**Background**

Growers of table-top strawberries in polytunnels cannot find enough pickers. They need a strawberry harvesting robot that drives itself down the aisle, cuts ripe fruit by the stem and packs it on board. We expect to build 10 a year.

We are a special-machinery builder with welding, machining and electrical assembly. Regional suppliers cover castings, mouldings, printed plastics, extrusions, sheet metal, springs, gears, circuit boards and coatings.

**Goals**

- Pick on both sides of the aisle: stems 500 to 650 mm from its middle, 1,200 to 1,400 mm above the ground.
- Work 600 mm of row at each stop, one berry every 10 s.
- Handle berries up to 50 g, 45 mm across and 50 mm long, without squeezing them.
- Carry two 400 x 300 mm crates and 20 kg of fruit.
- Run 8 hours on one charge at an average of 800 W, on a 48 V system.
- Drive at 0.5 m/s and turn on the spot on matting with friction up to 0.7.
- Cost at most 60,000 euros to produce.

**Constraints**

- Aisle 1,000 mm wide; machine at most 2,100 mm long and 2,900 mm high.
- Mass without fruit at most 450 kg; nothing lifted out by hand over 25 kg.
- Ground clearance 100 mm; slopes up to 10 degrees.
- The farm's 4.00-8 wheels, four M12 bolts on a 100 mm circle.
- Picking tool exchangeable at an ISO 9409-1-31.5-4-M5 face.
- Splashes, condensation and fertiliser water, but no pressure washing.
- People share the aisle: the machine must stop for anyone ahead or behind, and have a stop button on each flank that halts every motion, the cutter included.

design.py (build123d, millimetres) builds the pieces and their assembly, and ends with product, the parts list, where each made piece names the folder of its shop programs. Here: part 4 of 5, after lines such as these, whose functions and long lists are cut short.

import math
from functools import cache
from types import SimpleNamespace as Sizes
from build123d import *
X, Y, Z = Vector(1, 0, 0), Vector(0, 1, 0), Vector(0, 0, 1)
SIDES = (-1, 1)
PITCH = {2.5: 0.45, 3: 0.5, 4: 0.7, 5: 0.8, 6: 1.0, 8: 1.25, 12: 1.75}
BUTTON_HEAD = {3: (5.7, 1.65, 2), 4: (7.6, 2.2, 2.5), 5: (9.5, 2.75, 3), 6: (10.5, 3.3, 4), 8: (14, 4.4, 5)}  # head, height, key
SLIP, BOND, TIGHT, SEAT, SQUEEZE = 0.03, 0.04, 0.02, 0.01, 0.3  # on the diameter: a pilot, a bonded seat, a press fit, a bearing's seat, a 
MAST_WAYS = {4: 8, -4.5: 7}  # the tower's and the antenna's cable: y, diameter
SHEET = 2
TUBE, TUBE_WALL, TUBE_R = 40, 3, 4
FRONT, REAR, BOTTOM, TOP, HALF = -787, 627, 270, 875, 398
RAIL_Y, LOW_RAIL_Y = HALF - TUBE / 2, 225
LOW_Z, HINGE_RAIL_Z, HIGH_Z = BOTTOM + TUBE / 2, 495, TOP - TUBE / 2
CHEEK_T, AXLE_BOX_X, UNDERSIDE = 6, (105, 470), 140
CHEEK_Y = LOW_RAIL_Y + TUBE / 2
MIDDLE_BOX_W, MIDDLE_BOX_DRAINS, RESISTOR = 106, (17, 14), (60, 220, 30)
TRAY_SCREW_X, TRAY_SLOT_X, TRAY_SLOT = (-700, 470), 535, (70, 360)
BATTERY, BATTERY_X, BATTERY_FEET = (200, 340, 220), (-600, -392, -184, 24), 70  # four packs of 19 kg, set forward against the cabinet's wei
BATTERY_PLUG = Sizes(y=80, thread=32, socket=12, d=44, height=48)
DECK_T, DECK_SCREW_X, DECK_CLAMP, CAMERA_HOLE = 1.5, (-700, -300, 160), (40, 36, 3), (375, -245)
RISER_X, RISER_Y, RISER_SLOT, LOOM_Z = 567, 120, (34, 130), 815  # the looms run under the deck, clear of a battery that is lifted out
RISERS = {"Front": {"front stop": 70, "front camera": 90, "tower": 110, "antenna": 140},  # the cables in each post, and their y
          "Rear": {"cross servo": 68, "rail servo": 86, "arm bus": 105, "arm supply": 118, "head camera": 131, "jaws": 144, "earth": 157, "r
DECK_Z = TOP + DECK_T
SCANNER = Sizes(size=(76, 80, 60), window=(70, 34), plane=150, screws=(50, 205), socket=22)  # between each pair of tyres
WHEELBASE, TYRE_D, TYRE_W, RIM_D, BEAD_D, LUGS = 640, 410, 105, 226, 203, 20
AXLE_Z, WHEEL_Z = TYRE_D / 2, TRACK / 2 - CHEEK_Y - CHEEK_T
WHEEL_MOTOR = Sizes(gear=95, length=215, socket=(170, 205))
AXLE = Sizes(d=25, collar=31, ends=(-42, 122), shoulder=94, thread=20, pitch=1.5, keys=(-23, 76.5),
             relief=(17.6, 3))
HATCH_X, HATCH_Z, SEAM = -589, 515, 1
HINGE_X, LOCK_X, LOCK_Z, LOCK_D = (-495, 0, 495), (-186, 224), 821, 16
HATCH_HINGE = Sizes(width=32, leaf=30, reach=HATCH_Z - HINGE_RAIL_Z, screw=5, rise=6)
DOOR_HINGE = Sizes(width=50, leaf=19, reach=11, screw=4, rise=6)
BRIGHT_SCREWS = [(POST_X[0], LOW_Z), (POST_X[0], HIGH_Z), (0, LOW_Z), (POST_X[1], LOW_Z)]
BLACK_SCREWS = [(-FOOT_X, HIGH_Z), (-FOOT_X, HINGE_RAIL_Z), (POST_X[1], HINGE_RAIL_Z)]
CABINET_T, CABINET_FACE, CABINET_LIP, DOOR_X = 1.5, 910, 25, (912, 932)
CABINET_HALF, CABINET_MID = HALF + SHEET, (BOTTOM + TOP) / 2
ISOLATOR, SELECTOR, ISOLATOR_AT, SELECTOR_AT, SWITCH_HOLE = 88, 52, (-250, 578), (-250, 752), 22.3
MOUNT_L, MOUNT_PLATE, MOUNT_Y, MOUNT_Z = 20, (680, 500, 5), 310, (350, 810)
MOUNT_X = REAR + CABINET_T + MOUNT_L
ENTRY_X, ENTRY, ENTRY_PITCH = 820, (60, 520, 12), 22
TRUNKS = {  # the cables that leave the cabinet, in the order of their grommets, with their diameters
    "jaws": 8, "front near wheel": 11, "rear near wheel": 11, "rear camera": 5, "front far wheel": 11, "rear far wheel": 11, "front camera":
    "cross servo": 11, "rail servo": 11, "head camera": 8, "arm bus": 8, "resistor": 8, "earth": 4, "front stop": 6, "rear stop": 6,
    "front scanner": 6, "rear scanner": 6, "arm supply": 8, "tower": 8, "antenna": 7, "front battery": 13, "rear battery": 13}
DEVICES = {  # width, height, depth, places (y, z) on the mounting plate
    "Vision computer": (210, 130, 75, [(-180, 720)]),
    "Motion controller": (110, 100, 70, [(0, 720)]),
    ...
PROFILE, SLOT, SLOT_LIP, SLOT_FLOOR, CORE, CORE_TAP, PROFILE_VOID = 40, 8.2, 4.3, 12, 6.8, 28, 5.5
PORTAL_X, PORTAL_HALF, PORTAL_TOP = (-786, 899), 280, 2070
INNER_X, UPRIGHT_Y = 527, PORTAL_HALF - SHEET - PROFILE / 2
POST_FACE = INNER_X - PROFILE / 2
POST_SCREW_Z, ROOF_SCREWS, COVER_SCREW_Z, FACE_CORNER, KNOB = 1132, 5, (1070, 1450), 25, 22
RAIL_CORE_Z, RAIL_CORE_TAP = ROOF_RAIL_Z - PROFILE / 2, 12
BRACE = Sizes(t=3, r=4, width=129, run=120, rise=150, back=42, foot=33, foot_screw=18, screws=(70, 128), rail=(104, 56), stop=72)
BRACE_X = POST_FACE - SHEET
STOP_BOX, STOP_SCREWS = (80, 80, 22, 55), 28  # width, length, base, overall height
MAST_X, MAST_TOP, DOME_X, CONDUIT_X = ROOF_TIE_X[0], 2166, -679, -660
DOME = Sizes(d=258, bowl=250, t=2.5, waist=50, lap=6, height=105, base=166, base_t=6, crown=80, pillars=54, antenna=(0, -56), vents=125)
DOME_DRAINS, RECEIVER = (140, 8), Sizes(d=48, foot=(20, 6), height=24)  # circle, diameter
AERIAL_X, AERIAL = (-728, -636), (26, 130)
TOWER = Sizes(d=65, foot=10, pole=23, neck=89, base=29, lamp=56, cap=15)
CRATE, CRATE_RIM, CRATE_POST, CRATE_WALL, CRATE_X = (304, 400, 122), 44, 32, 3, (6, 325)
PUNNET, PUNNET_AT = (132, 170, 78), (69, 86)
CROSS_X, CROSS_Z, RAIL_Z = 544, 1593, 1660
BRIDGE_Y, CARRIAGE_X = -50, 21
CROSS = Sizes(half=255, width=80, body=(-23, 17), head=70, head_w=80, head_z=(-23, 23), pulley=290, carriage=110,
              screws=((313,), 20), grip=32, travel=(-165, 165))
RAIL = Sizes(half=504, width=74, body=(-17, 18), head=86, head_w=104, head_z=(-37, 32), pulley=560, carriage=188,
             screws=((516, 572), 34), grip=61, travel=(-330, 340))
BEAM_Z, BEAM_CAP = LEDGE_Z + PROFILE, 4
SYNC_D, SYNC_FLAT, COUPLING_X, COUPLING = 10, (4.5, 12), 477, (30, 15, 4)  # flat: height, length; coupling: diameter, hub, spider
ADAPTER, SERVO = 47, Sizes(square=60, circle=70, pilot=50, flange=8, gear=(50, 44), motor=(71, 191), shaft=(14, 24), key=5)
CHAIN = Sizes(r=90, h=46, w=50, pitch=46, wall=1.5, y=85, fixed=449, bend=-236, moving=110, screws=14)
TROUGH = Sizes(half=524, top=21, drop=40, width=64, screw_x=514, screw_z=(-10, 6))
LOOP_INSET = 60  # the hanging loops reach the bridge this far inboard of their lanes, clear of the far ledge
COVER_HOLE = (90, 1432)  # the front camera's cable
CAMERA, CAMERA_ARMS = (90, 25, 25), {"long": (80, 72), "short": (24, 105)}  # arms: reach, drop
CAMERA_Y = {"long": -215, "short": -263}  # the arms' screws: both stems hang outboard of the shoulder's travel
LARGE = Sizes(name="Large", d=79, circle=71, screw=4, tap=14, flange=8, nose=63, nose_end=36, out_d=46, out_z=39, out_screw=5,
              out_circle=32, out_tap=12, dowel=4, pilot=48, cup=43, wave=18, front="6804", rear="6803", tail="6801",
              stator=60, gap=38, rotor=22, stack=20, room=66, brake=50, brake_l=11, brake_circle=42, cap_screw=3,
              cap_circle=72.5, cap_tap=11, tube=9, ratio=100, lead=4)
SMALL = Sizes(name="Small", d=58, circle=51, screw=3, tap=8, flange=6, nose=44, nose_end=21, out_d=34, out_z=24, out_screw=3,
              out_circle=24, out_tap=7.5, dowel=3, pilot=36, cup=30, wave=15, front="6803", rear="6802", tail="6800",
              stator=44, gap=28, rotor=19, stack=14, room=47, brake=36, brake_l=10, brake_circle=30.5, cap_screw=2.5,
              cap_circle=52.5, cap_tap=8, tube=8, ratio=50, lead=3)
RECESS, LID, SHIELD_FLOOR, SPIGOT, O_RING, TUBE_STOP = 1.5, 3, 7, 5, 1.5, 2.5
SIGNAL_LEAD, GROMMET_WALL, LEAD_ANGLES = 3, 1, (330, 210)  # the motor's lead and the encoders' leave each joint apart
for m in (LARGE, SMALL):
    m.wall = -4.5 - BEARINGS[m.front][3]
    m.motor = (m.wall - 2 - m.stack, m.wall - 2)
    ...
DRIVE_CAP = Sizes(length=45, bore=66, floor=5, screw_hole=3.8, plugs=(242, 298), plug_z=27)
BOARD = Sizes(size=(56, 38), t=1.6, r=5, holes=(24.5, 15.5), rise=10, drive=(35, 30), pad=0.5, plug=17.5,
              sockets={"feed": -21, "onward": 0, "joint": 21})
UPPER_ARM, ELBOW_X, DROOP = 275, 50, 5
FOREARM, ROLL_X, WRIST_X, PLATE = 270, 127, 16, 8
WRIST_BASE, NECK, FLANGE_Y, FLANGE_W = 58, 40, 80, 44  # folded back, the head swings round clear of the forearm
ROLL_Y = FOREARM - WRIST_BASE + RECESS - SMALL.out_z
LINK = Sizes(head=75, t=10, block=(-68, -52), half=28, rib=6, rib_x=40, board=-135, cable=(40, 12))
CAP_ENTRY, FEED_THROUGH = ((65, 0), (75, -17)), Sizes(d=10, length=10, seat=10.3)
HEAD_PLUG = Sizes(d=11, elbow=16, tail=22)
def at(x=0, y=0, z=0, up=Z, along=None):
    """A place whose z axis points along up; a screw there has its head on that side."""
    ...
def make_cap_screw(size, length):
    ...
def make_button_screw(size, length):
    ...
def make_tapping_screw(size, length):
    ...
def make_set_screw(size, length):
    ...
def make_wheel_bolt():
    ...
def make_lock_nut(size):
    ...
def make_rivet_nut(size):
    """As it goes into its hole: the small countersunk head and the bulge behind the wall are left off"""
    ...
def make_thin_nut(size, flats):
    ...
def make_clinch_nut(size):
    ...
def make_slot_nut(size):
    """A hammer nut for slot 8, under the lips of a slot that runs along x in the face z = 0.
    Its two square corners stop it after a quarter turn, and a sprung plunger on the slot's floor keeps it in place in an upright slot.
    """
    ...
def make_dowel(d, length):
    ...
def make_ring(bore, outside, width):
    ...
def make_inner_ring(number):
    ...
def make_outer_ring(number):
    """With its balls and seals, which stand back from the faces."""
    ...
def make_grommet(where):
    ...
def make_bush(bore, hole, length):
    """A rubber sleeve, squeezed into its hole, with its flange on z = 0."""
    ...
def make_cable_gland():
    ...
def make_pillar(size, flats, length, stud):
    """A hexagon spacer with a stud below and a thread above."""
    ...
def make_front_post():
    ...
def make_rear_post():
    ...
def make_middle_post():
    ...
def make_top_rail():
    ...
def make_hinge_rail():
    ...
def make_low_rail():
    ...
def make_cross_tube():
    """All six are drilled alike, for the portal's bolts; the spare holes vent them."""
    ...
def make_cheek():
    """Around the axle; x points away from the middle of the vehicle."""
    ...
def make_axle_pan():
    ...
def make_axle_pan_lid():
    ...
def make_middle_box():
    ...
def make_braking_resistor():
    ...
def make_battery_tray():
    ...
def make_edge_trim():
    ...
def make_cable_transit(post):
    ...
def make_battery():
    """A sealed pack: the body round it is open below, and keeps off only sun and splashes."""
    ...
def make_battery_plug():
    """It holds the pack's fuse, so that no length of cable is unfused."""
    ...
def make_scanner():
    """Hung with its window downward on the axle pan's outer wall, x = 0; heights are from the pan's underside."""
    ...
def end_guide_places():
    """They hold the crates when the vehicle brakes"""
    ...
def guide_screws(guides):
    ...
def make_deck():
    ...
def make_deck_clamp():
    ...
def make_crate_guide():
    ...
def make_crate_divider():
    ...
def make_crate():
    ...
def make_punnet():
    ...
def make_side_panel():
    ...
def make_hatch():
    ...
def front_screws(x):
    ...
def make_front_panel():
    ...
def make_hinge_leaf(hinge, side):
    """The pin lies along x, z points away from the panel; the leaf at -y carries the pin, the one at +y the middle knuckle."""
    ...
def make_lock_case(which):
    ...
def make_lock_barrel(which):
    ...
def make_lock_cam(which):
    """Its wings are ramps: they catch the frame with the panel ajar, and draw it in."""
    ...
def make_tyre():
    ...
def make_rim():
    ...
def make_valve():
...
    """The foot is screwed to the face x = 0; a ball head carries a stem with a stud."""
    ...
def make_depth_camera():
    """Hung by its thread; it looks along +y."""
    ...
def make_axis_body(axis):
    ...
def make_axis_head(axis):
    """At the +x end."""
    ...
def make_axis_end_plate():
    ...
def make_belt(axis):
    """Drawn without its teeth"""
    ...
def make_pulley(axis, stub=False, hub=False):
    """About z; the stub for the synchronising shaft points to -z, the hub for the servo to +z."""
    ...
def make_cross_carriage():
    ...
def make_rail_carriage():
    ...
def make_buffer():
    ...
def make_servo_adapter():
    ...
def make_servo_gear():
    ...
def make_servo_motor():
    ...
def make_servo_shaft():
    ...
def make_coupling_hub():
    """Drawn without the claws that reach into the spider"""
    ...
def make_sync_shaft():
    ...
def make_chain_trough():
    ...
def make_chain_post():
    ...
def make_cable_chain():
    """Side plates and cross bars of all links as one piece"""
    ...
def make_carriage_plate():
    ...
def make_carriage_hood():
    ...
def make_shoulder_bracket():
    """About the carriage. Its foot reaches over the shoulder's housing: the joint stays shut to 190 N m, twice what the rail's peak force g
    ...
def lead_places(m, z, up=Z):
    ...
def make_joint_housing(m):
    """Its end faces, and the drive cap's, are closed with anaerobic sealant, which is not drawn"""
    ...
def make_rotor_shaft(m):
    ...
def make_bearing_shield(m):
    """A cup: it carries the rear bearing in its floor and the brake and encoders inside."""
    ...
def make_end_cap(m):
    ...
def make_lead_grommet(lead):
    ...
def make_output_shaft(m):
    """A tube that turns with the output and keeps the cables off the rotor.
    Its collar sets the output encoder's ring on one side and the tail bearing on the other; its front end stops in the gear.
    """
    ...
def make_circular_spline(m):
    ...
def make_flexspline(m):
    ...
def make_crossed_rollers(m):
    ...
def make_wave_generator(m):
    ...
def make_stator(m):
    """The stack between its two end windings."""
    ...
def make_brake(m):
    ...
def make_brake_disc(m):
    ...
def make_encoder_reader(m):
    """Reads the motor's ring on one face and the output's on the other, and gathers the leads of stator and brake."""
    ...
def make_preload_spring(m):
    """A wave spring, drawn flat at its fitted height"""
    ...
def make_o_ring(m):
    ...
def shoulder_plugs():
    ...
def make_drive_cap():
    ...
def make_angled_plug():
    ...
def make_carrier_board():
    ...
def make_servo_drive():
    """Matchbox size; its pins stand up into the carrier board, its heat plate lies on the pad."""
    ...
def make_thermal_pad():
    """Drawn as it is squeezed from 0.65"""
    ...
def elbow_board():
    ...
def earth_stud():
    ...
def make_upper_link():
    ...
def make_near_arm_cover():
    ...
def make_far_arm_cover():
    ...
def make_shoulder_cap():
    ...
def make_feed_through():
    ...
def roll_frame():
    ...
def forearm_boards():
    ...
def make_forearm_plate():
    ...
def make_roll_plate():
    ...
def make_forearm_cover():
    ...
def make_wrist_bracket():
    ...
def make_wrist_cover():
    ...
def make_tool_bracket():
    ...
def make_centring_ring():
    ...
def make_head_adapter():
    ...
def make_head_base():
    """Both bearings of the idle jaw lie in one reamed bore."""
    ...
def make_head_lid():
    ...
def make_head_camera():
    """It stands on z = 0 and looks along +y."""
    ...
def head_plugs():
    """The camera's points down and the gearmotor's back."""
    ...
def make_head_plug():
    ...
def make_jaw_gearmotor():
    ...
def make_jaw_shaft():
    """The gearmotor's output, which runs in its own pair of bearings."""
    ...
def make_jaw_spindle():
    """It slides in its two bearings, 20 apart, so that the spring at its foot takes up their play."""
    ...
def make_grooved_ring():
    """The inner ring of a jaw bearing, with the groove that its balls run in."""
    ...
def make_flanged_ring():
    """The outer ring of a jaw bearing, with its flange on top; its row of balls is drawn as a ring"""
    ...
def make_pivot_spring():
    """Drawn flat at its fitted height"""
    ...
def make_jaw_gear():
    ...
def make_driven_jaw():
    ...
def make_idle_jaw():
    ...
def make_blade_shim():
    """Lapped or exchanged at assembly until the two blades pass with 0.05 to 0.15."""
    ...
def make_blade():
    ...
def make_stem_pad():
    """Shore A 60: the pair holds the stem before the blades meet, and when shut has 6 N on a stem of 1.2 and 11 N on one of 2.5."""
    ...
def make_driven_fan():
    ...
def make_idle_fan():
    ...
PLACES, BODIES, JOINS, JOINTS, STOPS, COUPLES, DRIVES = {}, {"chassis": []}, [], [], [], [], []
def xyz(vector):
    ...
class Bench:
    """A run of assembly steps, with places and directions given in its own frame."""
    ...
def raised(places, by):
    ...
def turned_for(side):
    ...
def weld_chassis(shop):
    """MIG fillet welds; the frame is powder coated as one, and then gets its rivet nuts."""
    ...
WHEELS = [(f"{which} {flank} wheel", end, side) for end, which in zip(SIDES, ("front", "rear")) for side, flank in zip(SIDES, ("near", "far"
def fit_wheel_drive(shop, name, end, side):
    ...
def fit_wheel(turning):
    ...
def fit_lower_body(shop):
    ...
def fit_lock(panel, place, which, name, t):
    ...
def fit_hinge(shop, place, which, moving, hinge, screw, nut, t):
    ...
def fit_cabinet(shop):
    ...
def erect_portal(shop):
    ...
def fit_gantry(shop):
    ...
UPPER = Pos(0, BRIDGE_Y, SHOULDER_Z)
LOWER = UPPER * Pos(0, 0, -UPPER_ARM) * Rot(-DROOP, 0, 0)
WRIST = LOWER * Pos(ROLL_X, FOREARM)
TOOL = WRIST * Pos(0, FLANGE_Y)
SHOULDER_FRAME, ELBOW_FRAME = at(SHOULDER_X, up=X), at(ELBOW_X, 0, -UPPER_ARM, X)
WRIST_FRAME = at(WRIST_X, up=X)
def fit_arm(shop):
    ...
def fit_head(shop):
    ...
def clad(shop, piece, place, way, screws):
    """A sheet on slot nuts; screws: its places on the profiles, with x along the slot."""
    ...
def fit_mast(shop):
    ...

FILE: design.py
def close_portal(shop):
    for way, name in zip(SIDES, ("short", "long")):
        post = shop.on(turned_for(-way))
        face = [at(POST_FACE, side * UPRIGHT_Y, z, -X, Z) for side in SIDES for z in (COVER_SCREW_Z[1], *[DECK_Z + z for z in BRACE.screws])]
        post.slot_nuts(face)
        cover = post.put("Inner cover", Pos(BRACE_X), X * -20)
        post.screw("Button screw M5x12", raised(face[::3], SHEET))
        post.put("Cover grommet", at(BRACE_X, *COVER_HOLE, X), X * -10, press=[cover])
        for side in SIDES:
            hand = -side
            brace = shop.on(turned_for(-way) * Pos(BRACE_X, side * PORTAL_HALF, DECK_Z) * turned_for(side))
            unit, slope = brace.aside(), brace_slope(hand)
            unit.put("Plain brace" if hand > 0 else "Stop brace", Pos(), Z * 20)
            if hand > 0:
                unit.on(slope).put("Cable rail", Pos(BRACE.rail[0] + BRACE.t, 0, -BRACE.t), Z * -10)
                unit.screw("Button screw M4x10", slope_screws(hand, 0))
            else:
                box, button = unit.on(slope * Pos(-BRACE.stop - BRACE.t)), f"{'front' if way < 0 else 'rear'} stop button"
                pair = box.step([box.copy("Stop box"), box.copy("Stop box lid"), box.copy("Stop button", body=button)], Z * 20)[1:]
                unit.screw("Button screw M4x10", [screw * at(z=-BRACE.t, up=-Z) for screw in slope_screws(hand, 0)])
                box.fit("Cable gland", [at(z=-BRACE.t, up=-Z)], 10)
                box.joint(button, button, "slide", -Z, range=[0, 4], holds_by=pair)
            brace.take(f"brace {way} {side}", unit, Y * -60)
            brace.screw("Button screw M5x12", [at(-hand * BRACE.t, PORTAL_HALF - UPRIGHT_Y, z, X * -hand) for z in BRACE.screws])
            brace.screw("Button screw M5x16", [at(-hand * BRACE.foot_screw, PORTAL_HALF - RAIL_Y, BRACE.t)])
        mount = shop.on(Pos(way * (CROSS_X - PROFILE), CAMERA_Y[name], BEAM_Z) * turned_for(way))
        mount.slot_nuts([at(up=X)])
        mount.put(f"{name.title()} camera arm", Pos(), X * 20)
        mount.screw("Button screw M5x12", [at(5, up=X)])
        reach, drop = CAMERA_ARMS[name]
        mount.put("Depth camera", Pos(reach, 24, -drop) * Rot(0, 0, 180 if way > 0 else -90), Z * -20)
    for end, way in enumerate(SIDES):
        cover, (low, high) = shop.on(Pos(PORTAL_X[end] - way * SHEET) * turned_for(-way)), COVER_SCREW_Z
        cover.slot_nuts(cover_screws(0, COVER_SCREW_Z))
        cover.put("End cover", Pos(), X * 20)
        cover.screw("Button screw M8x12", cover_screws(SHEET, [RAIL_CORE_Z]))
        cover.screw("Button screw M5x12", cover_screws(SHEET, [high] if way < 0 else [low, high]))
        if way < 0:
            cover.fit("Cover knob", cover_screws(SHEET, [low]))
    for side, piece in zip(SIDES, ("Near face sheet", "Far face sheet")):
        y = side * (PORTAL_HALF - SHEET)
        screws = [at(x, y, z, Y * side, along) for row, along in zip(face_screws(), (X, Z)) for x, z in row]
        clad(shop, piece, Pos(0, y + SHEET * (side > 0)), Y * side * 85, screws)


def close_lower_body(shop):
    shop.fit("Crate guide", [guide * Pos(0, 0, DECK_Z) for guide in end_guide_places()])
    for screw in guide_screws(end_guide_places()):
        shop.put("Button screw M5x12, nylon patch", Pos(0, 0, TOP) * screw, Z * -150, Y * -500)
    for side, flank in zip(SIDES, ("near", "far")):
        place, y, name = Pos(0, side * HALF + SHEET * (side > 0)), side * (HALF + SHEET), flank + " hatch"
        shop.put("Side panel", place, Y * side * 20)
        shop.screw("Button screw M5x16", [at(x, y, z, Y * side) for x, z in BRIGHT_SCREWS])
        shop.screw("Black screw M5x16", [at(x, y, z, Y * side) for x, z in BLACK_SCREWS])
        hatch, locks = shop.aside(body=name), [f"{flank} lock {k + 1}" for k in range(len(LOCK_X))]
        hatch.put("Hatch", place, Y * side * 20)
        cams = [fit_lock(hatch, at(x, y, LOCK_Z, Y * side, X * -side), "Hatch", lock, SHEET) for x, lock in zip(LOCK_X, locks)]
        hinges = [fit_hinge(hatch.on(body="chassis"), at(x, y + side * HATCH_HINGE.rise, HATCH_Z, Y * side, X * -side), "Hatch", name, HATCH_HINGE,
                            "Button screw M5x12", "Lock nut M5", SHEET) for x in HINGE_X]
        shop.take(name, hatch, Y * side * 60)
        for frame, _, screws in hinges:
            shop.on(frame.frame).screw("Button screw M5x16", screws)
        for cam, lock in zip(cams, locks):
            shop.put("Hatch lock cam", cam, Y * -side * 30, Z * -100, X * -1100, body=lock)
        frame, pair, _ = hinges[1]
        frame.joint(name, name, axis=X, range=[0, 180], holds_by=pair, after=dict.fromkeys(locks, 90))
        STOPS.append({"joint": name, "at": 180, "between": pair})
    shop.put("Front panel", Pos(FRONT), X * -20)
    shop.screw("Button screw M5x16", front_screws(FRONT - SHEET))


def load_crates(shop):
    crates = [shop.put("Crate", Pos(x, 0, DECK_Z), Z * 20, Y * -620, rests=["Deck-1"]) for x in CRATE_X]
    shop.fit("Punnet", [Pos(CRATE_X[0] + x * PUNNET_AT[0], y * PUNNET_AT[1], DECK_Z + CRATE_WALL) for x in SIDES for y in SIDES], 130, rests=crates[:1])


def fit_all():
    shop = Bench()
    weld_chassis(shop)
    hubs = [fit_wheel_drive(shop, *wheel) for wheel in WHEELS]
    fit_lower_body(shop)
    fit_cabinet(shop)
    for hub in hubs:
        fit_wheel(hub)
    erect_portal(shop)
    fit_gantry(shop)
    fit_arm(shop)
    fit_head(shop)
    fit_mast(shop)
    close_portal(shop)
    close_lower_body(shop)
    load_crates(shop)
    return shop.steps



DARK, GREY_SHEATH, GREEN_SHEATH, RED_SHEATH = "black rubber", "#8d8f8c plastic", "#7fb52c plastic", "#b3261e plastic"
FIXED, DOOR, BRIDGE, RIDER = (Bench(body=body) for body in ("chassis", "door", "bridge", "carriage"))


def via(bench, *corners):
    """Corners (x, y, z) on the bench's body; a fourth number is the radius of the bend there."""
    return [(bench.body, Vector(bench.point(*corner[:3])), corner[3:]) for corner in corners]


def cable(d, finish, *runs):
    """Straight from corner to corner, and round each on a radius of 3.3 diameters or the one given."""
    corners = [corner for run in runs for corner in run]
    legs = [b - a for (_, a, _), (_, b, _) in zip(corners, corners[1:])]
    ways = [leg.normalized() for leg in legs]
    turns = [math.tan(math.radians(a.get_angle(b)) / 2) for a, b in zip(ways, ways[1:])]
    backs = [0, *[(r[0] if r else 3.3 * d) * turn for (_, _, r), turn in zip(corners[1:], turns)], 0]
    shares = [min(1, leg.length / max(a + b, 1e-6)) for leg, a, b in zip(legs, backs, backs[1:])]
    points = [(corners[0][0], corners[0][1], ways[0])]
    for k, turn in enumerate(turns):
        (body, corner, _), a, b = corners[k + 1], ways[k], ways[k + 1]
        back = backs[k + 1] * min(shares[k:k + 2])
        crown = [(corner + (b - a).normalized() * back * (math.hypot(1, turn) - 1) / turn, (a + b).normalized())] if turn > 0.45 else []
        points += [(body, *point) for point in ((corner - a * back, a), *crown, (corner + b * back, b))]
    points.append((corners[-1][0], corners[-1][1], ways[-1]))
    kept = [point for point, after in zip(points, points[1:]) if (after[1] - point[1]).length > 0.5] + points[-1:]
    return {"d": d, "finish": finish, "through": [[body, xyz(spot), xyz(way)] for body, spot, way in kept]}


def terminal(device, across=0, copy=0):
    """A socket on the plug rail of one of the cabinet's units."""
    _, height, depth, places = DEVICES[device]
    y, z = places[copy]
    return MOUNT_X + MOUNT_PLATE[2] + depth - 12, y + across, z - height / 2 + 7


def trunk(name, start, rise_y, *runs, finish=DARK):
    """From its socket down through its grommet, and in a drip loop under the chassis to the slot in the tray."""
    y, lane = entry_ways()[name], ENTRY_X + 18 * (start[2] > CABINET_MID)
    sag = 170 + 7 * (list(TRUNKS).index(name) % 5)
    loop = [(ENTRY_X, y, sag, 65), (650, (y + rise_y) / 2, sag + 5, 150)]
    if name == "rear camera":
        loop = [(ENTRY_X, y, 230, 30), (575, y, 230, 50)]  # over the cables that it crosses, clear of the scanner's plane
    return cable(TRUNKS[name], finish, via(FIXED, start, (lane, *start[1:]), (ENTRY_X, y, BOTTOM + 35), *loop, (TRAY_SLOT_X, rise_y, LOW_Z)), *runs)


def forward(y, x, *onward):
    """Up out of the slot in the tray, and forward under the deck."""
    return via(FIXED, (TRAY_SLOT_X, y, LOOM_Z, 50), (x, y, LOOM_Z, 50), *onward)


def to_front_post(name, start, z, *runs):
    y = RISERS["Front"][name]
    return trunk(name, start, y, forward(y, CONDUIT_X, (CONDUIT_X, y, *z)), *runs)


def riser(rise_y, name, top=960):
    """Up through the deck into the rear post."""
    y = RISERS["Rear"][name]
    return via(FIXED, (TRAY_SLOT_X, rise_y, 400, 100), (RISER_X, y, 760, 100), (RISER_X, y, top))


def stop_lead(way):
    """From inside the post through the notch in the face sheet into the stop button's box."""
    box = Bench(turned_for(-way) * Pos(BRACE_X, PORTAL_HALF, DECK_Z) * turned_for(1) * brace_slope(-1) * Pos(-BRACE.stop - BRACE.t))
    return via(FIXED, (way * (BRACE_X + BRACE.stop), way * 220, 940)) + via(box, (0, 0, -27), (0, 0, STOP_BOX[2]))


def vehicle_cables():
    cables, socket_y, socket_z = [], CHEEK_Y - sum(WHEEL_MOTOR.socket) / 2, AXLE_Z + 39
    for k, (name, end, side) in enumerate(WHEELS):
        x, y, lane = end * WHEELBASE / 2, side * socket_y, side * (socket_y if end > 0 else 120)
        run = [(x + 170, lane, LOW_Z)] * (end < 0) + [(x + 105, y, LOW_Z), (x + 55, y, socket_z), (x + 13, y, socket_z)]
        cables.append(trunk(name, terminal("Twin servo drive", 14 * end, k % 2), lane, via(FIXED, *run)))
    top, plug_y = BOTTOM + TUBE + SHEET + BATTERY[2] + BATTERY_PLUG.height, BATTERY_PLUG.y
    for name, (far, x), y, across in zip(("front battery", "rear battery"), (BATTERY_X[:2], BATTERY_X[2:]), (150, 168), (-8, 8)):
        run = via(FIXED, (TRAY_SLOT_X, y, LOOM_Z - 25), (x + 9, plug_y, LOOM_Z - 25), (x + 9, plug_y, top))
        cables += [trunk(name, terminal("Main fuse", across), y, run),
                   cable(TRUNKS[name], DARK, via(FIXED, (x - 9, plug_y, top), (x - 9, plug_y, top + 70), (far, plug_y, top + 70), (far, plug_y, top)))]
    for name, end, across in zip(("front scanner", "rear scanner"), SIDES, (26, 34)):
        x, y, z = end * (AXLE_BOX_X[1] + SCANNER.socket), -end * 20, SCANNER.plane - 12 + SCANNER.window[1] + SCANNER.size[2]
        cables.append(trunk(name, terminal("Safety controller", across), y, via(FIXED, (x, y, LOW_Z), (x, y, z))))
    deck_z, (x, y) = LOCK_Z, CAMERA_HOLE
    camera_x, camera_z = CROSS_X - PROFILE - CAMERA_ARMS["long"][0] + 33, BEAM_Z - CAMERA_ARMS["long"][1] - CAMERA[2] / 2
    front_x, (hole_y, hole_z) = PROFILE - CROSS_X + CAMERA_ARMS["short"][0], COVER_HOLE
    dome, floor, (tower_y, antenna_y) = Bench(Pos(DOME_X, 0, MAST_TOP + DOME.base_t)), CONDUIT_X - DOME_X, MAST_WAYS
    unit = lambda dx, dy: [(DOME.antenna[0] + dx, DOME.antenna[1] + dy, z) for z in (62, DOME.t + RECEIVER.height)]
    return cables + [
        trunk("resistor", terminal("Brake chopper"), 0, via(FIXED, (0, 0, LOW_Z), (0, 0, UNDERSIDE + SHEET + RESISTOR[2]))),
        to_front_post("front stop", terminal("Safety controller", -35), (940,), stop_lead(-1)),
        trunk("rear stop", terminal("Safety controller", -27), 130, riser(130, "rear stop", 940), stop_lead(1)),
        trunk("rear camera", terminal("Vision computer", -10), -160,
              via(FIXED, (TRAY_SLOT_X, -160, 600, 100), (x, y, deck_z - 80, 100), (x, y, 925, 100), (485, y, 1150, 400), (485, CAMERA_Y["long"] - 24, camera_z),
                  (camera_x, CAMERA_Y["long"] - 24, camera_z))),
        to_front_post("front camera", terminal("Vision computer", 40), (1000, 100),
                      via(FIXED, (-560, -hole_y, hole_z), (front_x, -hole_y, hole_z), (front_x, CAMERA_Y["short"] + 81, hole_z))),
        to_front_post("tower", terminal("Motion controller", 40), (1000, 200), via(FIXED, (CONDUIT_X, tower_y, 1800, 200)),
                      via(dome, (floor, tower_y, 30), (0, 0, 80), (0, 0, DOME.height + TOWER.neck + 10))),
        to_front_post("antenna", terminal("Network switch", 12), (1000, 200), via(FIXED, (CONDUIT_X, antenna_y, 1900, 200)),
                      via(dome, (floor, antenna_y, 20), (60, antenna_y, 65), (55, -50, 75), *unit(8, 0))),
        *[cable(3, DARK, via(dome, (x - DOME_X, 0, -0.5), (x - DOME_X, 0, 40), *unit(dx, dy))) for x, (dx, dy) in zip(AERIAL_X, ((-10, 0), (0, -12)))],
    ]


def cabinet_wiring():
    def jumper(d, finish, a, b):
        lane = max(a[0], b[0], MOUNT_X + 115) + 12 + 3.5 * d
        return cable(d, finish, via(FIXED, a, (lane, *a[1:]), (lane, *b[1:]), b))

    def to_door(d, finish, a, switch, square, dz):
        """In a hanging loop by the hinges, and along the door to a switch; the loop's points stand on the two bodies"""
        (y, z), x = switch, DOOR_X[1] - 45
        return cable(d, finish, via(FIXED, a, (860, *a[1:]), (860, 250 + dz, a[2] + 90), (860, 305 + dz, a[2] + 90), (860, 305 + dz, 330)),
                     via(DOOR, (x, 355, 330), (x, 355, z + dz), (x, y + 0.4 * square, z + dz)))

    strip, fuse = lambda y: terminal("Terminal strip", y), terminal("Main fuse")
    first, second = (lambda y, k=k: terminal("Contactor", y, k) for k in range(2))
    drives, jaws = [lambda y, k=k: terminal("Twin servo drive", y, k) for k in range(3)], lambda y: terminal("Jaw servo drive", y)
    return [
        to_door(8, RED_SHEATH, fuse, ISOLATOR_AT, ISOLATOR, -10), to_door(8, RED_SHEATH, strip(230), ISOLATOR_AT, ISOLATOR, 10),
        to_door(4, GREY_SHEATH, terminal("Main fuse", 17), ISOLATOR_AT, ISOLATOR, 22),
        to_door(5, GREY_SHEATH, terminal("Safety controller", 14), SELECTOR_AT, SELECTOR, 0),
        jumper(8, DARK, fuse, strip(217)), jumper(8, RED_SHEATH, strip(125), first(-18)), jumper(8, RED_SHEATH, first(0), second(-18)),
        jumper(8, RED_SHEATH, second(18), strip(190)), jumper(6, RED_SHEATH, strip(36), terminal("Brake chopper", 12)),
        *[jumper(8, RED_SHEATH, strip(y), drive(0)) for y, drive in zip((-226, -150, -60), drives)], jumper(5, RED_SHEATH, strip(-242), jaws(-13)),
        *[jumper(4, GREY_SHEATH, strip(y), drive(6.2)) for y, drive in zip((-203, -138, -48), drives)], jumper(4, GREY_SHEATH, strip(-235), jaws(-7)),
        *[jumper(5, RED_SHEATH, strip(y), terminal(unit, across)) for unit, across, y in (
            ("Converter", -14, 205), ("Converter", 14, 241), ("Vision computer", -70, -215), ("Motion controller", -42, -35),
            ("Safety controller", -19, 55), ("Network switch", -14, 165))],
        jumper(4, GREY_SHEATH, terminal("Safety controller", -3), first(20)), jumper(4, GREY_SHEATH, terminal("Safety controller", 4), second(0)),
        *[jumper(5, GREEN_SHEATH, a, b) for a, b in (
            (terminal("Vision computer", 90), terminal("Network switch", -5)), (terminal("Network switch", 3), terminal("Motion controller", 12)),
            (terminal("Motion controller", 24), terminal("Safety controller", -11)), (terminal("Motion controller", -28), drives[2](26)),
            (drives[2](-26), drives[1](26)), (drives[1](-26), drives[0](26)), (drives[0](-26), jaws(0)))],
    ]


def to_bridge(rise_y, name, bridge_y, z):
    """Up the rear post, tied to the roof's tie, and in a hanging loop to the bridge; the loop's points stand on the two bodies"""
    y, inboard = RISERS["Rear"][name], bridge_y - LOOP_INSET
    return (riser(rise_y, name) + via(FIXED, (860, y, 1200, 100), (860, y, 2000), (770, y, 2000), (770, bridge_y, 1400, 60))
            + via(BRIDGE, (640, inboard, 1400, 60), (640, inboard, z), (RAIL.pulley, bridge_y, z)))


def to_carriage(name, start, k, *runs, finish=DARK):
    """The k-th lane of the energy chain."""
    y, low = BRIDGE_Y + CHAIN.y - 18 + 8.2 * k, RAIL_Z + TROUGH.top + CHAIN.h / 2
    turn, high = CHAIN.bend - CHAIN.r, low + 2 * CHAIN.r
    return trunk(name, start, 28 + 9 * k, to_bridge(28 + 9 * k, name, y, low), via(BRIDGE, (turn, y, low, CHAIN.r)),
                 via(RIDER, (turn, y, high, CHAIN.r), (CHAIN.moving + 60, y, high)), *runs, finish=finish)


def plug_tip(plug):
    """Where the cable leaves an angled plug on the shoulder."""
    return via(Bench(UPPER * SHOULDER_FRAME * plug * at(0, 0, 21, Vector(1, 0, -0.12).normalized(), Y), "carriage"), (0, 0, 80), (0, 0, 48))


def gantry_cables():
    upper, (near, far) = Bench(UPPER, "upper arm"), shoulder_plugs()
    servo_x, servo_y = CROSS_X + CROSS.head_w / 2 + ADAPTER + SERVO.motor[1] - 24, BRIDGE_Y + RAIL.head_w / 2 + ADAPTER + SERVO.motor[1] - 36
    front = lambda y, dx: via(RIDER, (170 + dx, y, 1925), (97 + dx, y, 1925), (97 + dx, y, 1795 - dx, 70), (-95 + dx, y, 1715 - dx, 55), (-92 + dx, y, 1610, 80))
    behind = lambda y, dz: via(RIDER, (240, 35, 1935 + dz), (300, 35, 1885 + dz), (120 - dz, y, 1760 + dz, 70), (108 - dz, y, 1650, 60))
    strip = lambda name: terminal("Terminal strip", entry_ways()[name])
    entries = [via(upper, (165, 0, z), (x + 20, 0, z)) for x, z in CAP_ENTRY]
    return [
        trunk("cross servo", terminal("Twin servo drive", -14, 2), -20, riser(-20, "cross servo"),
              via(FIXED, (servo_x, 20, 1200, 100), (servo_x, -170, 1450, 100), (servo_x, -170, CROSS_Z + 41), (servo_x, 11 - CROSS.pulley, CROSS_Z + 41))),
        trunk("rail servo", terminal("Twin servo drive", 14, 2), 0, to_bridge(-40, "rail servo", 58, RAIL_Z + 62),
              via(BRIDGE, (RAIL.pulley, 150, RAIL_Z + 41), (RAIL.pulley, servo_y, RAIL_Z + 41))),
        to_carriage("arm bus", terminal("Motion controller", -12), 0, front(-110, 0), via(RIDER, (-52, -112, 1555)), plug_tip(near), finish=GREEN_SHEATH),
        to_carriage("arm supply", strip("arm supply"), 1, front(-110, 10), via(RIDER, (-45, -120, 1560), (-36, -115, 1488)), plug_tip(far), finish=GREY_SHEATH),
        to_carriage("head camera", terminal("Vision computer", 70), 2, behind(78, 5), via(RIDER, (160, 30, 1580)), entries[0], finish=GREY_SHEATH),
        to_carriage("jaws", terminal("Jaw servo drive", 10), 3, behind(84, -4), via(RIDER, (168, 36, 1570)), entries[1]),
        to_carriage("earth", strip("earth"), 4, behind(77, -10), via(RIDER, (165, 30, 1560)),
                    via(upper, (150, 0, -42, 25), (100, 0, -60)), via(upper.on(earth_stud()), (0, 0, BUTTON_HEAD[3][1]))),
    ]


def board_socket(board, which, d, more=0, x=0, y=0):
    """Down into a plug of a carrier board, from high enough for a cable of diameter d to bend above the plug's body."""
    return via(board, *[(BOARD.sockets[which] + x, y, BOARD.rise + BOARD.t + z) for z in (BOARD.plug + 3 * d + more, 0)])


def module_leads(module, m):
    """Stator and brake to the reader."""
    return [cable(m.lead - 0.5, RED_SHEATH, via(module, (0, m.lead_r, m.motor[0] + 0.5), (0, m.lead_r, m.reader + 1.5))),
            cable(1.5, DARK, via(module, (0, -m.lead_r, m.brake_z[0] + 3), (0, -m.lead_r, m.reader + 1.5)))]


def joint_lead(module, m, which, out, dx=0, dy=0):
    """From the reader out through the end cap: 0 is the motor's and the brake's, 1 the encoders'."""
    x, y, _ = lead_places(m, 0)[which].position
    return via(module, (x + dx, y + dy, m.reader), (x + dx, y + dy, m.end - out))


def drive_cap_cables(shoulder, board):
    """In the drive cap the power runs as single cores of 0.75 mm2. The joint's leads lie in loops, so that they are plugged with the cap held off."""
    core, top, (bus, supply) = 1.6, BOARD.rise + BOARD.t, shoulder_plugs()
    feed = lambda plug, d, up, x, y: via(shoulder.on(plug), (0, x, -6), (0, x, -14.5), (up, x, -14.5)) + board_socket(board, "feed", d, 0.5, x, y)
    return [
        cable(2.5, GREEN_SHEATH, feed(bus, 2.5, 24, 0, 3)),
        *[cable(core, finish, feed(supply, core, 21.5, x, -3)) for finish, x in ((RED_SHEATH, -1.5), (DARK, 1.5))],
        *[cable(core, DARK, joint_lead(shoulder, LARGE, 0, 6, *xyz(X.rotate(Axis.Z, 120 * k))[:2]),
                via(board, (1, -29.5 + 1.7 * k, top + 22.5), (22 + 1.7 * k, -22 + k, top + 22.5)), board_socket(board, "joint", core, 0.5, 1.5, 3 * k - 7.5)) for k in range(3)],
        cable(SIGNAL_LEAD, GREY_SHEATH, joint_lead(shoulder, LARGE, 1, 10), via(board, (-6, 22, top + 19), (19, 23, top + 26.5)), board_socket(board, "joint", SIGNAL_LEAD, 0, 0, 3)),
    ]


def arm_cables():
    """Each lead is drawn through with its contacts crimped on, one behind the other; its plug's housing is clicked on afterwards."""
    upper, fore, wrist, head = Bench(UPPER, "upper arm"), Bench(LOWER, "forearm"), Bench(WRIST, "wrist"), Bench(WRIST, "head")
    shoulder, elbow, roll, tilt = upper.on(SHOULDER_FRAME, "carriage"), upper.on(ELBOW_FRAME), fore.on(roll_frame()), wrist.on(WRIST_FRAME)
    floor = LARGE.end - DRIVE_CAP.length + DRIVE_CAP.floor
    boards = [shoulder.on(Pos(0, 0, floor)), upper.on(elbow_board()), *[fore.on(place) for place in forearm_boards()]]
    behind_elbow, behind_wrist, hole_x, link = ELBOW_X + LARGE.end - 13.5, WRIST_X + SMALL.end - 11, LINK.cable[0], 5

    def through_roll(x, z):
        return via(fore, (ROLL_X + x, ROLL_Y + SMALL.end - 14, z)) + via(wrist, (x, -38 - x, z), (behind_wrist, -38 - x, z))

    def to_head(d, entry, side, plug, *last):
        """From a feed-through in the shoulder cap down the upper arm and through the other three joints to a plug on the head."""
        (x, z), y = entry, 1.6 * side
        return cable(d, DARK, via(upper, (x - FEED_THROUGH.length, 0, z), (hole_x + 2.5, 1.3 * y, z), (hole_x + 2.5, 1.3 * y, -78), (0, 6 * y, -100),
                                  (behind_elbow, 6 * y, -150), (behind_elbow + 3, y, 30 - UPPER_ARM), (behind_elbow + 3, y, 2.1 - UPPER_ARM)),
                     via(fore, (ROLL_X, y, 2.1), (ROLL_X, 43, 10 + y), (ROLL_X, 87, 10 + y)), through_roll(-y, 1.6), via(wrist, (behind_wrist, 0, y)),
                     via(head, (57, 0, y), *last), via(Bench(TOOL * plug, "head"), *[(0, HEAD_PLUG.tail + out, HEAD_PLUG.elbow) for out in (10, 0)]))

    camera_plug, jaw_plug = head_plugs()
    cables = [*drive_cap_cables(shoulder, boards[0]), *module_leads(shoulder, LARGE), *module_leads(elbow, LARGE), *module_leads(roll, SMALL), *module_leads(tilt, SMALL)]
    for k, (side, finish) in enumerate(zip((1, -1), (DARK, GREY_SHEATH))):
        large, small = LARGE.leads[k], SMALL.leads[k]
        cables += [
            cable(large, finish, joint_lead(elbow, LARGE, k, 13), via(upper, (behind_elbow + 2, side * 16, -190)), board_socket(boards[1], "joint", large, 8, 0, -4 * side)),
            cable(small, finish, joint_lead(roll, SMALL, k, 14), via(fore, (137 + 4 * side, 95, 22)), board_socket(boards[2], "joint", small, 6 + 2 * side, 0, 4 * side)),
            cable(small, finish, board_socket(boards[3], "joint", small, 2 * k, 0, 4 * side)[::-1], through_roll(1.6 * side, -1.6), joint_lead(tilt, SMALL, k, 11)[::-1])]
    return cables + [
        cable(link, GREEN_SHEATH, board_socket(boards[0], "onward", link)[::-1], via(upper, (hole_x - 2, 0, 0), (hole_x - 2, 0, -76), (8, 0, -90)),
              board_socket(boards[1], "feed", link, 5)),
        cable(link, GREEN_SHEATH, board_socket(boards[1], "onward", link, 49)[::-1], via(upper, (behind_elbow, 0, -2 - UPPER_ARM)), via(fore, (141, 0, -2)),
              board_socket(boards[2], "feed", link, 2)),
        cable(link, GREEN_SHEATH, board_socket(boards[2], "onward", link, 2)[::-1], board_socket(boards[3], "feed", link, 2)),
        to_head(2.5, CAP_ENTRY[0], 1, camera_plug, (57, FLANGE_Y - 8, 12), (45, FLANGE_Y + 10, 20)),
        to_head(3, CAP_ENTRY[1], -1, jaw_plug, (57, FLANGE_Y - 6, -5)),
    ]


def copies(piece, shape):
    return [place * shape for place in PLACES[piece]]


if __name__ == "__main__":
    ORDER = fit_all()
    assembly = Compound(children=[
        *copies("Cross tube", make_cross_tube()),  # Cross tube
        *copies("Low rail", make_low_rail()),  # Low rail
        *copies("Axle cheek", make_cheek()),  # Axle cheek
        *copies("Axle pan", make_axle_pan()),  # Axle pan
        *copies("Middle box", make_middle_box()),  # Middle box
        *copies("Front post", make_front_post()),  # Front post
        *copies("Rear post", make_rear_post()),  # Rear post
        *copies("Hinge rail", make_hinge_rail()),  # Hinge rail
        *copies("Middle post", make_middle_post()),  # Middle post
        *copies("Top rail", make_top_rail()),  # Top rail
        *copies("Wheel gearmotor", make_wheel_gearmotor()),  # Wheel gearmotor
        *copies("Wheel gearmotor output", make_wheel_gearmotor_output()),  # Wheel gearmotor output
        *copies("Axle", make_axle()),  # Axle
        *copies("Key", make_key()),  # Key
        *copies("Inner spacer", make_inner_spacer()),  # Inner spacer
        *copies("Outer spacer", make_outer_spacer()),  # Outer spacer
        *copies("Hub housing", make_hub_housing()),  # Hub housing
        *copies("Circlip", make_circlip()),  # Circlip
        *copies("Wheel hub", make_wheel_hub()),  # Wheel hub
        *copies("Axle pan lid", make_axle_pan_lid()),  # Axle pan lid
        *copies("Braking resistor", make_braking_resistor()),  # Braking resistor
        *copies("Battery tray", make_battery_tray()),  # Battery tray
        *copies("Edge trim", make_edge_trim()),  # Edge trim
        *copies("Battery", make_battery()),  # Battery
        *copies("Battery plug", make_battery_plug()),  # Battery plug
        *copies("Obstacle scanner", make_scanner()),  # Obstacle scanner
        *copies("Deck", make_deck()),  # Deck
        *copies("Crate guide", make_crate_guide()),  # Crate guide
        *copies("Crate stop", make_crate_guide()),  # Crate stop
        *copies("Crate divider", make_crate_divider()),  # Crate divider
        *copies("Deck clamp", make_deck_clamp()),  # Deck clamp
        *copies("Front cable transit", make_cable_transit("Front")),  # Front cable transit
        *copies("Rear cable transit", make_cable_transit("Rear")),  # Rear cable transit
        *copies("Deck grommet", make_grommet("Deck")),  # Deck grommet
        *copies("Cabinet shell", make_cabinet_shell()),  # Cabinet shell
        *copies("Cabinet floor", make_cabinet_floor()),  # Cabinet floor
        *copies("Cabinet top", make_cabinet_top()),  # Cabinet top
        *copies("Cable entry", make_cable_entry()),  # Cable entry
        *copies("Mounting plate", make_mounting_plate()),  # Mounting plate
        *copies("Rubber mount", make_rubber_mount()),  # Rubber mount
        *copies("Vision computer", make_device("Vision computer")),  # Vision computer
        *copies("Motion controller", make_device("Motion controller")),  # Motion controller
        *copies("Safety controller", make_device("Safety controller")),  # Safety controller
        *copies("Network switch", make_device("Network switch")),  # Network switch
        *copies("Converter", make_device("Converter")),  # Converter
        *copies("Twin servo drive", make_device("Twin servo drive")),  # Twin servo drive
        *copies("Jaw servo drive", make_device("Jaw servo drive")),  # Jaw servo drive
        *copies("Brake chopper", make_device("Brake chopper")),  # Brake chopper
        *copies("Contactor", make_device("Contactor")),  # Contactor
        *copies("Main fuse", make_device("Main fuse")),  # Main fuse
        *copies("Terminal strip", make_device("Terminal strip")),  # Terminal strip
        *copies("Cabinet door", make_cabinet_door()),  # Cabinet door
        *copies("Door seal", make_door_seal()),  # Door seal
        *copies("Door lock", make_lock_case("Door")),  # Door lock
        *copies("Door lock barrel", make_lock_barrel("Door")),  # Door lock barrel
        *copies("Door lock cam", make_lock_cam("Door")),  # Door lock cam
        *copies("Isolator", make_switch_front(ISOLATOR)),  # Isolator
        *copies("Isolator handle", make_switch_handle(ISOLATOR)),  # Isolator handle
        *copies("Isolator contacts", make_switch_block(ISOLATOR)),  # Isolator contacts
        *copies("Mode switch", make_switch_front(SELECTOR)),  # Mode switch
        *copies("Mode switch handle", make_switch_handle(SELECTOR)),  # Mode switch handle
        *copies("Mode switch contacts", make_switch_block(SELECTOR)),  # Mode switch contacts
        *copies("Door hinge", make_hinge_leaf(DOOR_HINGE, -1)),  # Door hinge
        *copies("Door hinge leaf", make_hinge_leaf(DOOR_HINGE, 1)),  # Door hinge leaf
        *copies("Tyre", make_tyre()),  # Tyre
        *copies("Rim", make_rim()),  # Rim
        *copies("Valve", make_valve()),  # Valve
        *copies("Tie", make_tie()),  # Tie
        *copies("Front sill", make_front_sill()),  # Front sill
        *copies("Outer upright", make_outer_upright()),  # Outer upright
        *copies("Inner upright", make_inner_upright()),  # Inner upright
        *copies("Front ledge", make_front_ledge()),  # Front ledge
        *copies("Rear sill", make_rear_sill()),  # Rear sill
        *copies("Rear ledge", make_rear_ledge()),  # Rear ledge
        *copies("Roof rail", make_roof_rail()),  # Roof rail
        *copies("Cross beam", make_cross_beam()),  # Cross beam
        *copies("Beam cap", make_beam_cap()),  # Beam cap
        *copies("Cross axis", make_axis_body(CROSS)),  # Cross axis
        *copies("Cross belt", make_belt(CROSS)),  # Cross belt
        *copies("Cross carriage", make_cross_carriage()),  # Cross carriage
        *copies("Cross axis head", make_axis_head(CROSS)),  # Cross axis head
        *copies("Cross buffer", make_buffer()),  # Cross buffer
        *copies("Cross idler", make_pulley(CROSS)),  # Cross idler
        *copies("Cross pulley", make_pulley(CROSS, stub=True)),  # Cross pulley
        *copies("Synchronising shaft", make_sync_shaft()),  # Synchronising shaft
        *copies("Coupling hub", make_coupling_hub()),  # Coupling hub
        *copies("Coupling spider", make_ring(SYNC_D + 2, COUPLING[0], COUPLING[2])),  # Coupling spider
        *copies("Cross drive pulley", make_pulley(CROSS, stub=True, hub=True)),  # Cross drive pulley
        *copies("Cross servo adapter", make_servo_adapter()),  # Cross servo adapter
        *copies("Cross axis end plate", make_axis_end_plate()),  # Cross axis end plate
        *copies("Servo gear", make_servo_gear()),  # Servo gear
        *copies("Servo motor", make_servo_motor()),  # Servo motor
        *copies("Servo shaft", make_servo_shaft()),  # Servo shaft
        *copies("Rail axis", make_axis_body(RAIL)),  # Rail axis
        *copies("Rail belt", make_belt(RAIL)),  # Rail belt
        *copies("Rail carriage", make_rail_carriage()),  # Rail carriage
        *copies("Rail axis head", make_axis_head(RAIL)),  # Rail axis head
        *copies("Rail buffer", make_buffer()),  # Rail buffer
        *copies("Rail idler", make_pulley(RAIL)),  # Rail idler
        *copies("Rail drive pulley", make_pulley(RAIL, hub=True)),  # Rail drive pulley
        *copies("Rail servo adapter", make_servo_adapter()),  # Rail servo adapter
        *copies("Chain trough", make_chain_trough()),  # Chain trough
        *copies("Shoulder bracket", make_shoulder_bracket()),  # Shoulder bracket
        *copies("Carriage plate", make_carriage_plate()),  # Carriage plate
        *copies("Carriage hood", make_carriage_hood()),  # Carriage hood
        *copies("Chain post", make_chain_post()),  # Chain post
        *copies("Cable chain", make_cable_chain()),  # Cable chain
        *copies("Large joint housing", make_joint_housing(LARGE)),  # Large joint housing
        *copies("Large stator", make_stator(LARGE)),  # Large stator
        *copies("Large rotor shaft", make_rotor_shaft(LARGE)),  # Large rotor shaft
        *copies("Large rotor", make_ring(LARGE.rotor, LARGE.gap, LARGE.stack)),  # Large rotor
        *copies("Large preload spring", make_preload_spring(LARGE)),  # Large preload spring
        *copies("Large bearing shield", make_bearing_shield(LARGE)),  # Large bearing shield
        *copies("Large brake", make_brake(LARGE)),  # Large brake
        *copies("Large brake disc", make_brake_disc(LARGE)),  # Large brake disc
        *copies("Large motor encoder ring", make_ring(LARGE.hub - 1, LARGE.brake_circle - 12, 2.5)),  # Large motor encoder ring

        *copies("Large encoder reader", make_encoder_reader(LARGE)),  # Large encoder reader
        *copies("Large flexspline", make_flexspline(LARGE)),  # Large flexspline
        *copies("Large wave generator", make_wave_generator(LARGE)),  # Large wave generator
        *copies("Large circular spline", make_circular_spline(LARGE)),  # Large circular spline
        *copies("Large crossed rollers", make_crossed_rollers(LARGE)),  # Large crossed rollers
        *copies("Large lip seal", make_ring(LARGE.out_d, LARGE.out_d + 6, 2.5)),  # Large lip seal
        *copies("Large output shaft", make_output_shaft(LARGE)),  # Large output shaft
        *copies("Large output encoder ring", make_ring(LARGE.shaft + BOND, LARGE.out_ring, 2.5)),  # Large output encoder ring
        *copies("Large end cap", make_end_cap(LARGE)),  # Large end cap
        *copies("Lead grommet", make_lead_grommet(SIGNAL_LEAD)),  # Lead grommet
        *copies("Motor lead grommet", make_lead_grommet(LARGE.lead)),  # Motor lead grommet
        *copies("Large cap bush", make_bush(LARGE.tube, LARGE.mouth, LID - 0.5)),  # Large cap bush
        *copies("Large O-ring", make_o_ring(LARGE)),  # Large O-ring
        *copies("Drive cap", make_drive_cap()),  # Drive cap
        *copies("Board pillar", make_pillar(2.5, 4.5, BOARD.rise, DRIVE_CAP.floor)),  # Board pillar
        *copies("Carrier board", make_carrier_board()),  # Carrier board
        *copies("Servo drive", make_servo_drive()),  # Servo drive
        *copies("Thermal pad", make_thermal_pad()),  # Thermal pad
        *copies("Angled plug", make_angled_plug()),  # Angled plug
        *copies("Upper link", make_upper_link()),  # Upper link
        *copies("Large shaft bush", make_bush(LARGE.tube, LARGE.bush, PLATE - RECESS)),  # Large shaft bush
        *copies("Near arm cover", make_near_arm_cover()),  # Near arm cover
        *copies("Far arm cover", make_far_arm_cover()),  # Far arm cover
        *copies("Shoulder cap", make_shoulder_cap()),  # Shoulder cap
        *copies("Feed-through", make_feed_through()),  # Feed-through
        *copies("Roll plate", make_roll_plate()),  # Roll plate
        *copies("Small joint housing", make_joint_housing(SMALL)),  # Small joint housing
        *copies("Small stator", make_stator(SMALL)),  # Small stator
        *copies("Small rotor shaft", make_rotor_shaft(SMALL)),  # Small rotor shaft
        *copies("Small rotor", make_ring(SMALL.rotor, SMALL.gap, SMALL.stack)),  # Small rotor
        *copies("Small preload spring", make_preload_spring(SMALL)),  # Small preload spring
        *copies("Small bearing shield", make_bearing_shield(SMALL)),  # Small bearing shield
        *copies("Small brake", make_brake(SMALL)),  # Small brake
        *copies("Small brake disc", make_brake_disc(SMALL)),  # Small brake disc
        *copies("Small motor encoder ring", make_ring(SMALL.hub - 1, SMALL.brake_circle - 12, 2.5)),  # Small motor encoder ring
        *copies("Small encoder reader", make_encoder_reader(SMALL)),  # Small encoder reader
        *copies("Small flexspline", make_flexspline(SMALL)),  # Small flexspline
        *copies("Small wave generator", make_wave_generator(SMALL)),  # Small wave generator
        *copies("Small circular spline", make_circular_spline(SMALL)),  # Small circular spline
        *copies("Small crossed rollers", make_crossed_rollers(SMALL)),  # Small crossed rollers
        *copies("Small lip seal", make_ring(SMALL.out_d, SMALL.out_d + 6, 2.5)),  # Small lip seal
        *copies("Small output shaft", make_output_shaft(SMALL)),  # Small output shaft
        *copies("Small output encoder ring", make_ring(SMALL.shaft + BOND, SMALL.out_ring, 2.5)),  # Small output encoder ring
        *copies("Small end cap", make_end_cap(SMALL)),  # Small end cap
        *copies("Small cap bush", make_bush(SMALL.tube, SMALL.mouth, LID - 0.5)),  # Small cap bush
        *copies("Small O-ring", make_o_ring(SMALL)),  # Small O-ring
        *copies("Forearm plate", make_forearm_plate()),  # Forearm plate
        *copies("Forearm cover", make_forearm_cover()),  # Forearm cover
        *copies("Wrist bracket", make_wrist_bracket()),  # Wrist bracket
        *copies("Small shaft bush", make_bush(SMALL.tube, SMALL.bush, PLATE - RECESS)),  # Small shaft bush
        *copies("Wrist cover", make_wrist_cover()),  # Wrist cover
        *copies("Tool bracket", make_tool_bracket()),  # Tool bracket
        *copies("Centring ring", make_centring_ring()),  # Centring ring
        *copies("Head adapter", make_head_adapter()),  # Head adapter
        *copies("Head base", make_head_base()),  # Head base
        *copies("Jaw gearmotor", make_jaw_gearmotor()),  # Jaw gearmotor
        *copies("Jaw shaft", make_jaw_shaft()),  # Jaw shaft
        *copies("Jaw plug", make_head_plug()),  # Jaw plug
        *copies("Jaw bearing inner ring", make_grooved_ring()),  # Jaw bearing inner ring
        *copies("Jaw bearing outer ring", make_flanged_ring()),  # Jaw bearing outer ring
        *copies("Jaw spindle", make_jaw_spindle()),  # Jaw spindle
        *copies("Driven jaw", make_driven_jaw()),  # Driven jaw
        *copies("Jaw gear", make_jaw_gear()),  # Jaw gear
        *copies("Stem pad", make_stem_pad()),  # Stem pad
        *copies("Driven fan finger", make_driven_fan()),  # Driven fan finger
        *copies("Blade shim", make_blade_shim()),  # Blade shim
        *copies("Blade", make_blade()),  # Blade
        *copies("Idle jaw", make_idle_jaw()),  # Idle jaw
        *copies("Idle fan finger", make_idle_fan()),  # Idle fan finger
        *copies("Jaw washer", make_ring(3.2, 9, 0.8)),  # Jaw washer
        *copies("Pivot spring", make_pivot_spring()),  # Pivot spring
        *copies("Head lid", make_head_lid()),  # Head lid
        *copies("Head camera", make_head_camera()),  # Head camera
        *copies("Camera plug", make_head_plug()),  # Camera plug
        *copies("Roof", make_roof()),  # Roof
        *copies("Roof grommet", make_grommet("Roof")),  # Roof grommet
        *copies("Mast", make_mast()),  # Mast
        *copies("Dome plate", make_dome_plate()),  # Dome plate
        *copies("Aerial", make_aerial()),  # Aerial
        *copies("Dome bowl", make_dome_bowl()),  # Dome bowl
        *copies("Dome grommet", make_grommet("Dome")),  # Dome grommet
        *copies("Dome pillar", make_pillar(4, 7, DOME.height - 2 * DOME.t, 8)),  # Dome pillar
        *copies("Satellite antenna", make_satellite_antenna()),  # Satellite antenna
        *copies("Dome lid", make_dome_lid()),  # Dome lid
        *copies("Tower stand", make_tower_stand()),  # Tower stand
        *copies("Green lamp", make_tower_lamp()),  # Green lamp
        *copies("Amber lamp", make_tower_lamp()),  # Amber lamp
        *copies("Red lamp", make_tower_lamp()),  # Red lamp
        *copies("Tower cap", make_tower_cap()),  # Tower cap
        *copies("Inner cover", make_inner_cover()),  # Inner cover
        *copies("Cover grommet", make_grommet("Cover")),  # Cover grommet
        *copies("Plain brace", make_plain_brace()),  # Plain brace
        *copies("Cable rail", make_cable_rail()),  # Cable rail
        *copies("Stop brace", make_stop_brace()),  # Stop brace
        *copies("Stop box", make_stop_box()),  # Stop box
        *copies("Stop box lid", make_stop_lid()),  # Stop box lid
        *copies("Stop button", make_stop_button()),  # Stop button
        *copies("Cable gland", make_cable_gland()),  # Cable gland
        *copies("Short camera arm", make_camera_arm("short")),  # Short camera arm
        *copies("Depth camera", make_depth_camera()),  # Depth camera
        *copies("Long camera arm", make_camera_arm("long")),  # Long camera arm
        *copies("End cover", make_end_cover()),  # End cover
        *copies("Cover knob", make_cover_knob()),  # Cover knob
        *copies("Near face sheet", make_near_face_sheet()),  # Near face sheet
        *copies("Far face sheet", make_far_face_sheet()),  # Far face sheet
        *copies("Side panel", make_side_panel()),  # Side panel
        *copies("Hatch", make_hatch()),  # Hatch
        *copies("Hatch lock", make_lock_case("Hatch")),  # Hatch lock
        *copies("Hatch lock barrel", make_lock_barrel("Hatch")),  # Hatch lock barrel
        *copies("Hatch hinge", make_hinge_leaf(HATCH_HINGE, -1)),  # Hatch hinge
        *copies("Hatch hinge leaf", make_hinge_leaf(HATCH_HINGE, 1)),  # Hatch hinge leaf
        *copies("Hatch lock cam", make_lock_cam("Hatch")),  # Hatch lock cam
        *copies("Front panel", make_front_panel()),  # Front panel
        *copies("Crate", make_crate()),  # Crate
        *copies("Punnet", make_punnet()),  # Punnet
        *copies("Axle nut", make_lock_nut(AXLE.thread)),  # Axle nut
        *copies("Bearing 6205 inner ring", make_inner_ring("6205")),  # Bearing 6205 inner ring
        *copies("Bearing 6205 outer ring", make_outer_ring("6205")),  # Bearing 6205 outer ring
        *copies("Bearing 6800 inner ring", make_inner_ring("6800")),  # Bearing 6800 inner ring
        *copies("Bearing 6800 outer ring", make_outer_ring("6800")),  # Bearing 6800 outer ring
        *copies("Bearing 6801 inner ring", make_inner_ring("6801")),  # Bearing 6801 inner ring
        *copies("Bearing 6801 outer ring", make_outer_ring("6801")),  # Bearing 6801 outer ring
        *copies("Bearing 6802 inner ring", make_inner_ring("6802")),  # Bearing 6802 inner ring
        *copies("Bearing 6802 outer ring", make_outer_ring("6802")),  # Bearing 6802 outer ring
        *copies("Bearing 6803 inner ring", make_inner_ring("6803")),  # Bearing 6803 inner ring
        *copies("Bearing 6803 outer ring", make_outer_ring("6803")),  # Bearing 6803 outer ring
        *copies("Bearing 6804 inner ring", make_inner_ring("6804")),  # Bearing 6804 inner ring
        *copies("Bearing 6804 outer ring", make_outer_ring("6804")),  # Bearing 6804 outer ring
        *copies("Black screw M5x16, nylon patch", make_button_screw(5, 16)),  # Black screw M5x16, nylon patch
        *copies("Button screw M3x8, nylon patch", make_button_screw(3, 8)),  # Button screw M3x8, nylon patch
        *copies("Button screw M4x10", make_button_screw(4, 10)),  # Button screw M4x10
        *copies("Button screw M4x12", make_button_screw(4, 12)),  # Button screw M4x12
        *copies("Button screw M4x8, nylon patch", make_button_screw(4, 8)),  # Button screw M4x8, nylon patch
        *copies("Button screw M5x12, nylon patch", make_button_screw(5, 12)),  # Button screw M5x12, nylon patch
        *copies("Button screw M5x16, nylon patch", make_button_screw(5, 16)),  # Button screw M5x16, nylon patch
        *copies("Button screw M6x10", make_button_screw(6, 10)),  # Button screw M6x10
        *copies("Button screw M6x12", make_button_screw(6, 12)),  # Button screw M6x12
        *copies("Button screw M8x12, nylon patch", make_button_screw(8, 12)),  # Button screw M8x12, nylon patch
        *copies("Cap screw M2.5x10", make_cap_screw(2.5, 10)),  # Cap screw M2.5x10
        *copies("Cap screw M2.5x12", make_cap_screw(2.5, 12)),  # Cap screw M2.5x12
        *copies("Cap screw M2.5x14, nylon patch", make_cap_screw(2.5, 14)),  # Cap screw M2.5x14, nylon patch
        *copies("Cap screw M2.5x20", make_cap_screw(2.5, 20)),  # Cap screw M2.5x20
        *copies("Cap screw M2.5x4, nylon patch", make_cap_screw(2.5, 4)),  # Cap screw M2.5x4, nylon patch
        *copies("Cap screw M2.5x5, nylon patch", make_cap_screw(2.5, 5)),  # Cap screw M2.5x5, nylon patch
        *copies("Cap screw M2.5x6", make_cap_screw(2.5, 6)),  # Cap screw M2.5x6
        *copies("Cap screw M3x12, nylon patch", make_cap_screw(3, 12)),  # Cap screw M3x12, nylon patch
        *copies("Cap screw M3x16", make_cap_screw(3, 16)),  # Cap screw M3x16
        *copies("Cap screw M3x20", make_cap_screw(3, 20)),  # Cap screw M3x20
        *copies("Cap screw M3x25", make_cap_screw(3, 25)),  # Cap screw M3x25
        *copies("Cap screw M3x60", make_cap_screw(3, 60)),  # Cap screw M3x60
        *copies("Cap screw M4x12, nylon patch", make_cap_screw(4, 12)),  # Cap screw M4x12, nylon patch
        *copies("Cap screw M4x16", make_cap_screw(4, 16)),  # Cap screw M4x16
        *copies("Cap screw M4x30", make_cap_screw(4, 30)),  # Cap screw M4x30
        *copies("Cap screw M5x16, nylon patch", make_cap_screw(5, 16)),  # Cap screw M5x16, nylon patch
        *copies("Cap screw M6x12, nylon patch", make_cap_screw(6, 12)),  # Cap screw M6x12, nylon patch
        *copies("Cap screw M6x20, nylon patch", make_cap_screw(6, 20)),  # Cap screw M6x20, nylon patch
        *copies("Cap screw M6x40", make_cap_screw(6, 40)),  # Cap screw M6x40
        *copies("Cap screw M6x70", make_cap_screw(6, 70)),  # Cap screw M6x70
        *copies("Cap screw M8x30, nylon patch", make_cap_screw(8, 30)),  # Cap screw M8x30, nylon patch
        *copies("Cap screw M8x50", make_cap_screw(8, 50)),  # Cap screw M8x50
        *copies("Clinch nut M4", make_clinch_nut(4)),  # Clinch nut M4
        *copies("Clinch nut M6", make_clinch_nut(6)),  # Clinch nut M6
        *copies("Dowel 2x12", make_dowel(2, 12)),  # Dowel 2x12
        *copies("Dowel 3x10", make_dowel(3, 10)),  # Dowel 3x10
        *copies("Dowel 4x12", make_dowel(4, 12)),  # Dowel 4x12
        *copies("Dowel 5x12", make_dowel(5, 12)),  # Dowel 5x12
        *copies("Lock case nut", make_thin_nut(LOCK_D, 24)),  # Lock case nut
        *copies("Lock nut M4", make_lock_nut(4)),  # Lock nut M4
        *copies("Lock nut M5", make_lock_nut(5)),  # Lock nut M5
        *copies("Lock nut M8", make_lock_nut(8)),  # Lock nut M8
        *copies("Rivet nut M5", make_rivet_nut(5)),  # Rivet nut M5
        *copies("Rivet nut M6", make_rivet_nut(6)),  # Rivet nut M6
        *copies("Set screw M3x6, nylon patch", make_set_screw(3, 6)),  # Set screw M3x6, nylon patch
        *copies("Set screw M4x10, nylon patch", make_set_screw(4, 10)),  # Set screw M4x10, nylon patch
        *copies("Set screw M5x6, nylon patch", make_set_screw(5, 6)),  # Set screw M5x6, nylon patch
        *copies("Slot nut M5", make_slot_nut(5)),  # Slot nut M5
        *copies("Slot nut M6", make_slot_nut(6)),  # Slot nut M6
        *copies("Tapping screw 2.2x9.5", make_tapping_screw(2.2, 9.5)),  # Tapping screw 2.2x9.5
        *copies("Tapping screw 2.9x16", make_tapping_screw(2.9, 16)),  # Tapping screw 2.9x16
        *copies("Washer M6", make_ring(6.4, 12, 1.6)),  # Washer M6
        *copies("Wheel bolt M12x16, nylon patch", make_wheel_bolt()),  # Wheel bolt M12x16, nylon patch
    ])

    def made(material, finish, *names, folder=None):
        return {name: {"folder": folder or name.lower().replace(" ", "_"), "material": material, "finish": finish} for name in names}

    def bought(sold_as, finish, grams, material=None, *threads, **more):
        return {"bought": sold_as, "finish": finish, "grams": grams, **({"material": material} if material else {}),
                **({"threads": [thread for row in threads for thread in row]} if threads else {}), **more}

    def threads(places, d, depth, male=False, pitch=None):
        return [{"male": male, "d": d, "pitch": pitch or PITCH[d], "from": xyz(place.position), "to": xyz((place * Pos(0, 0, -depth)).position)} for place in places]
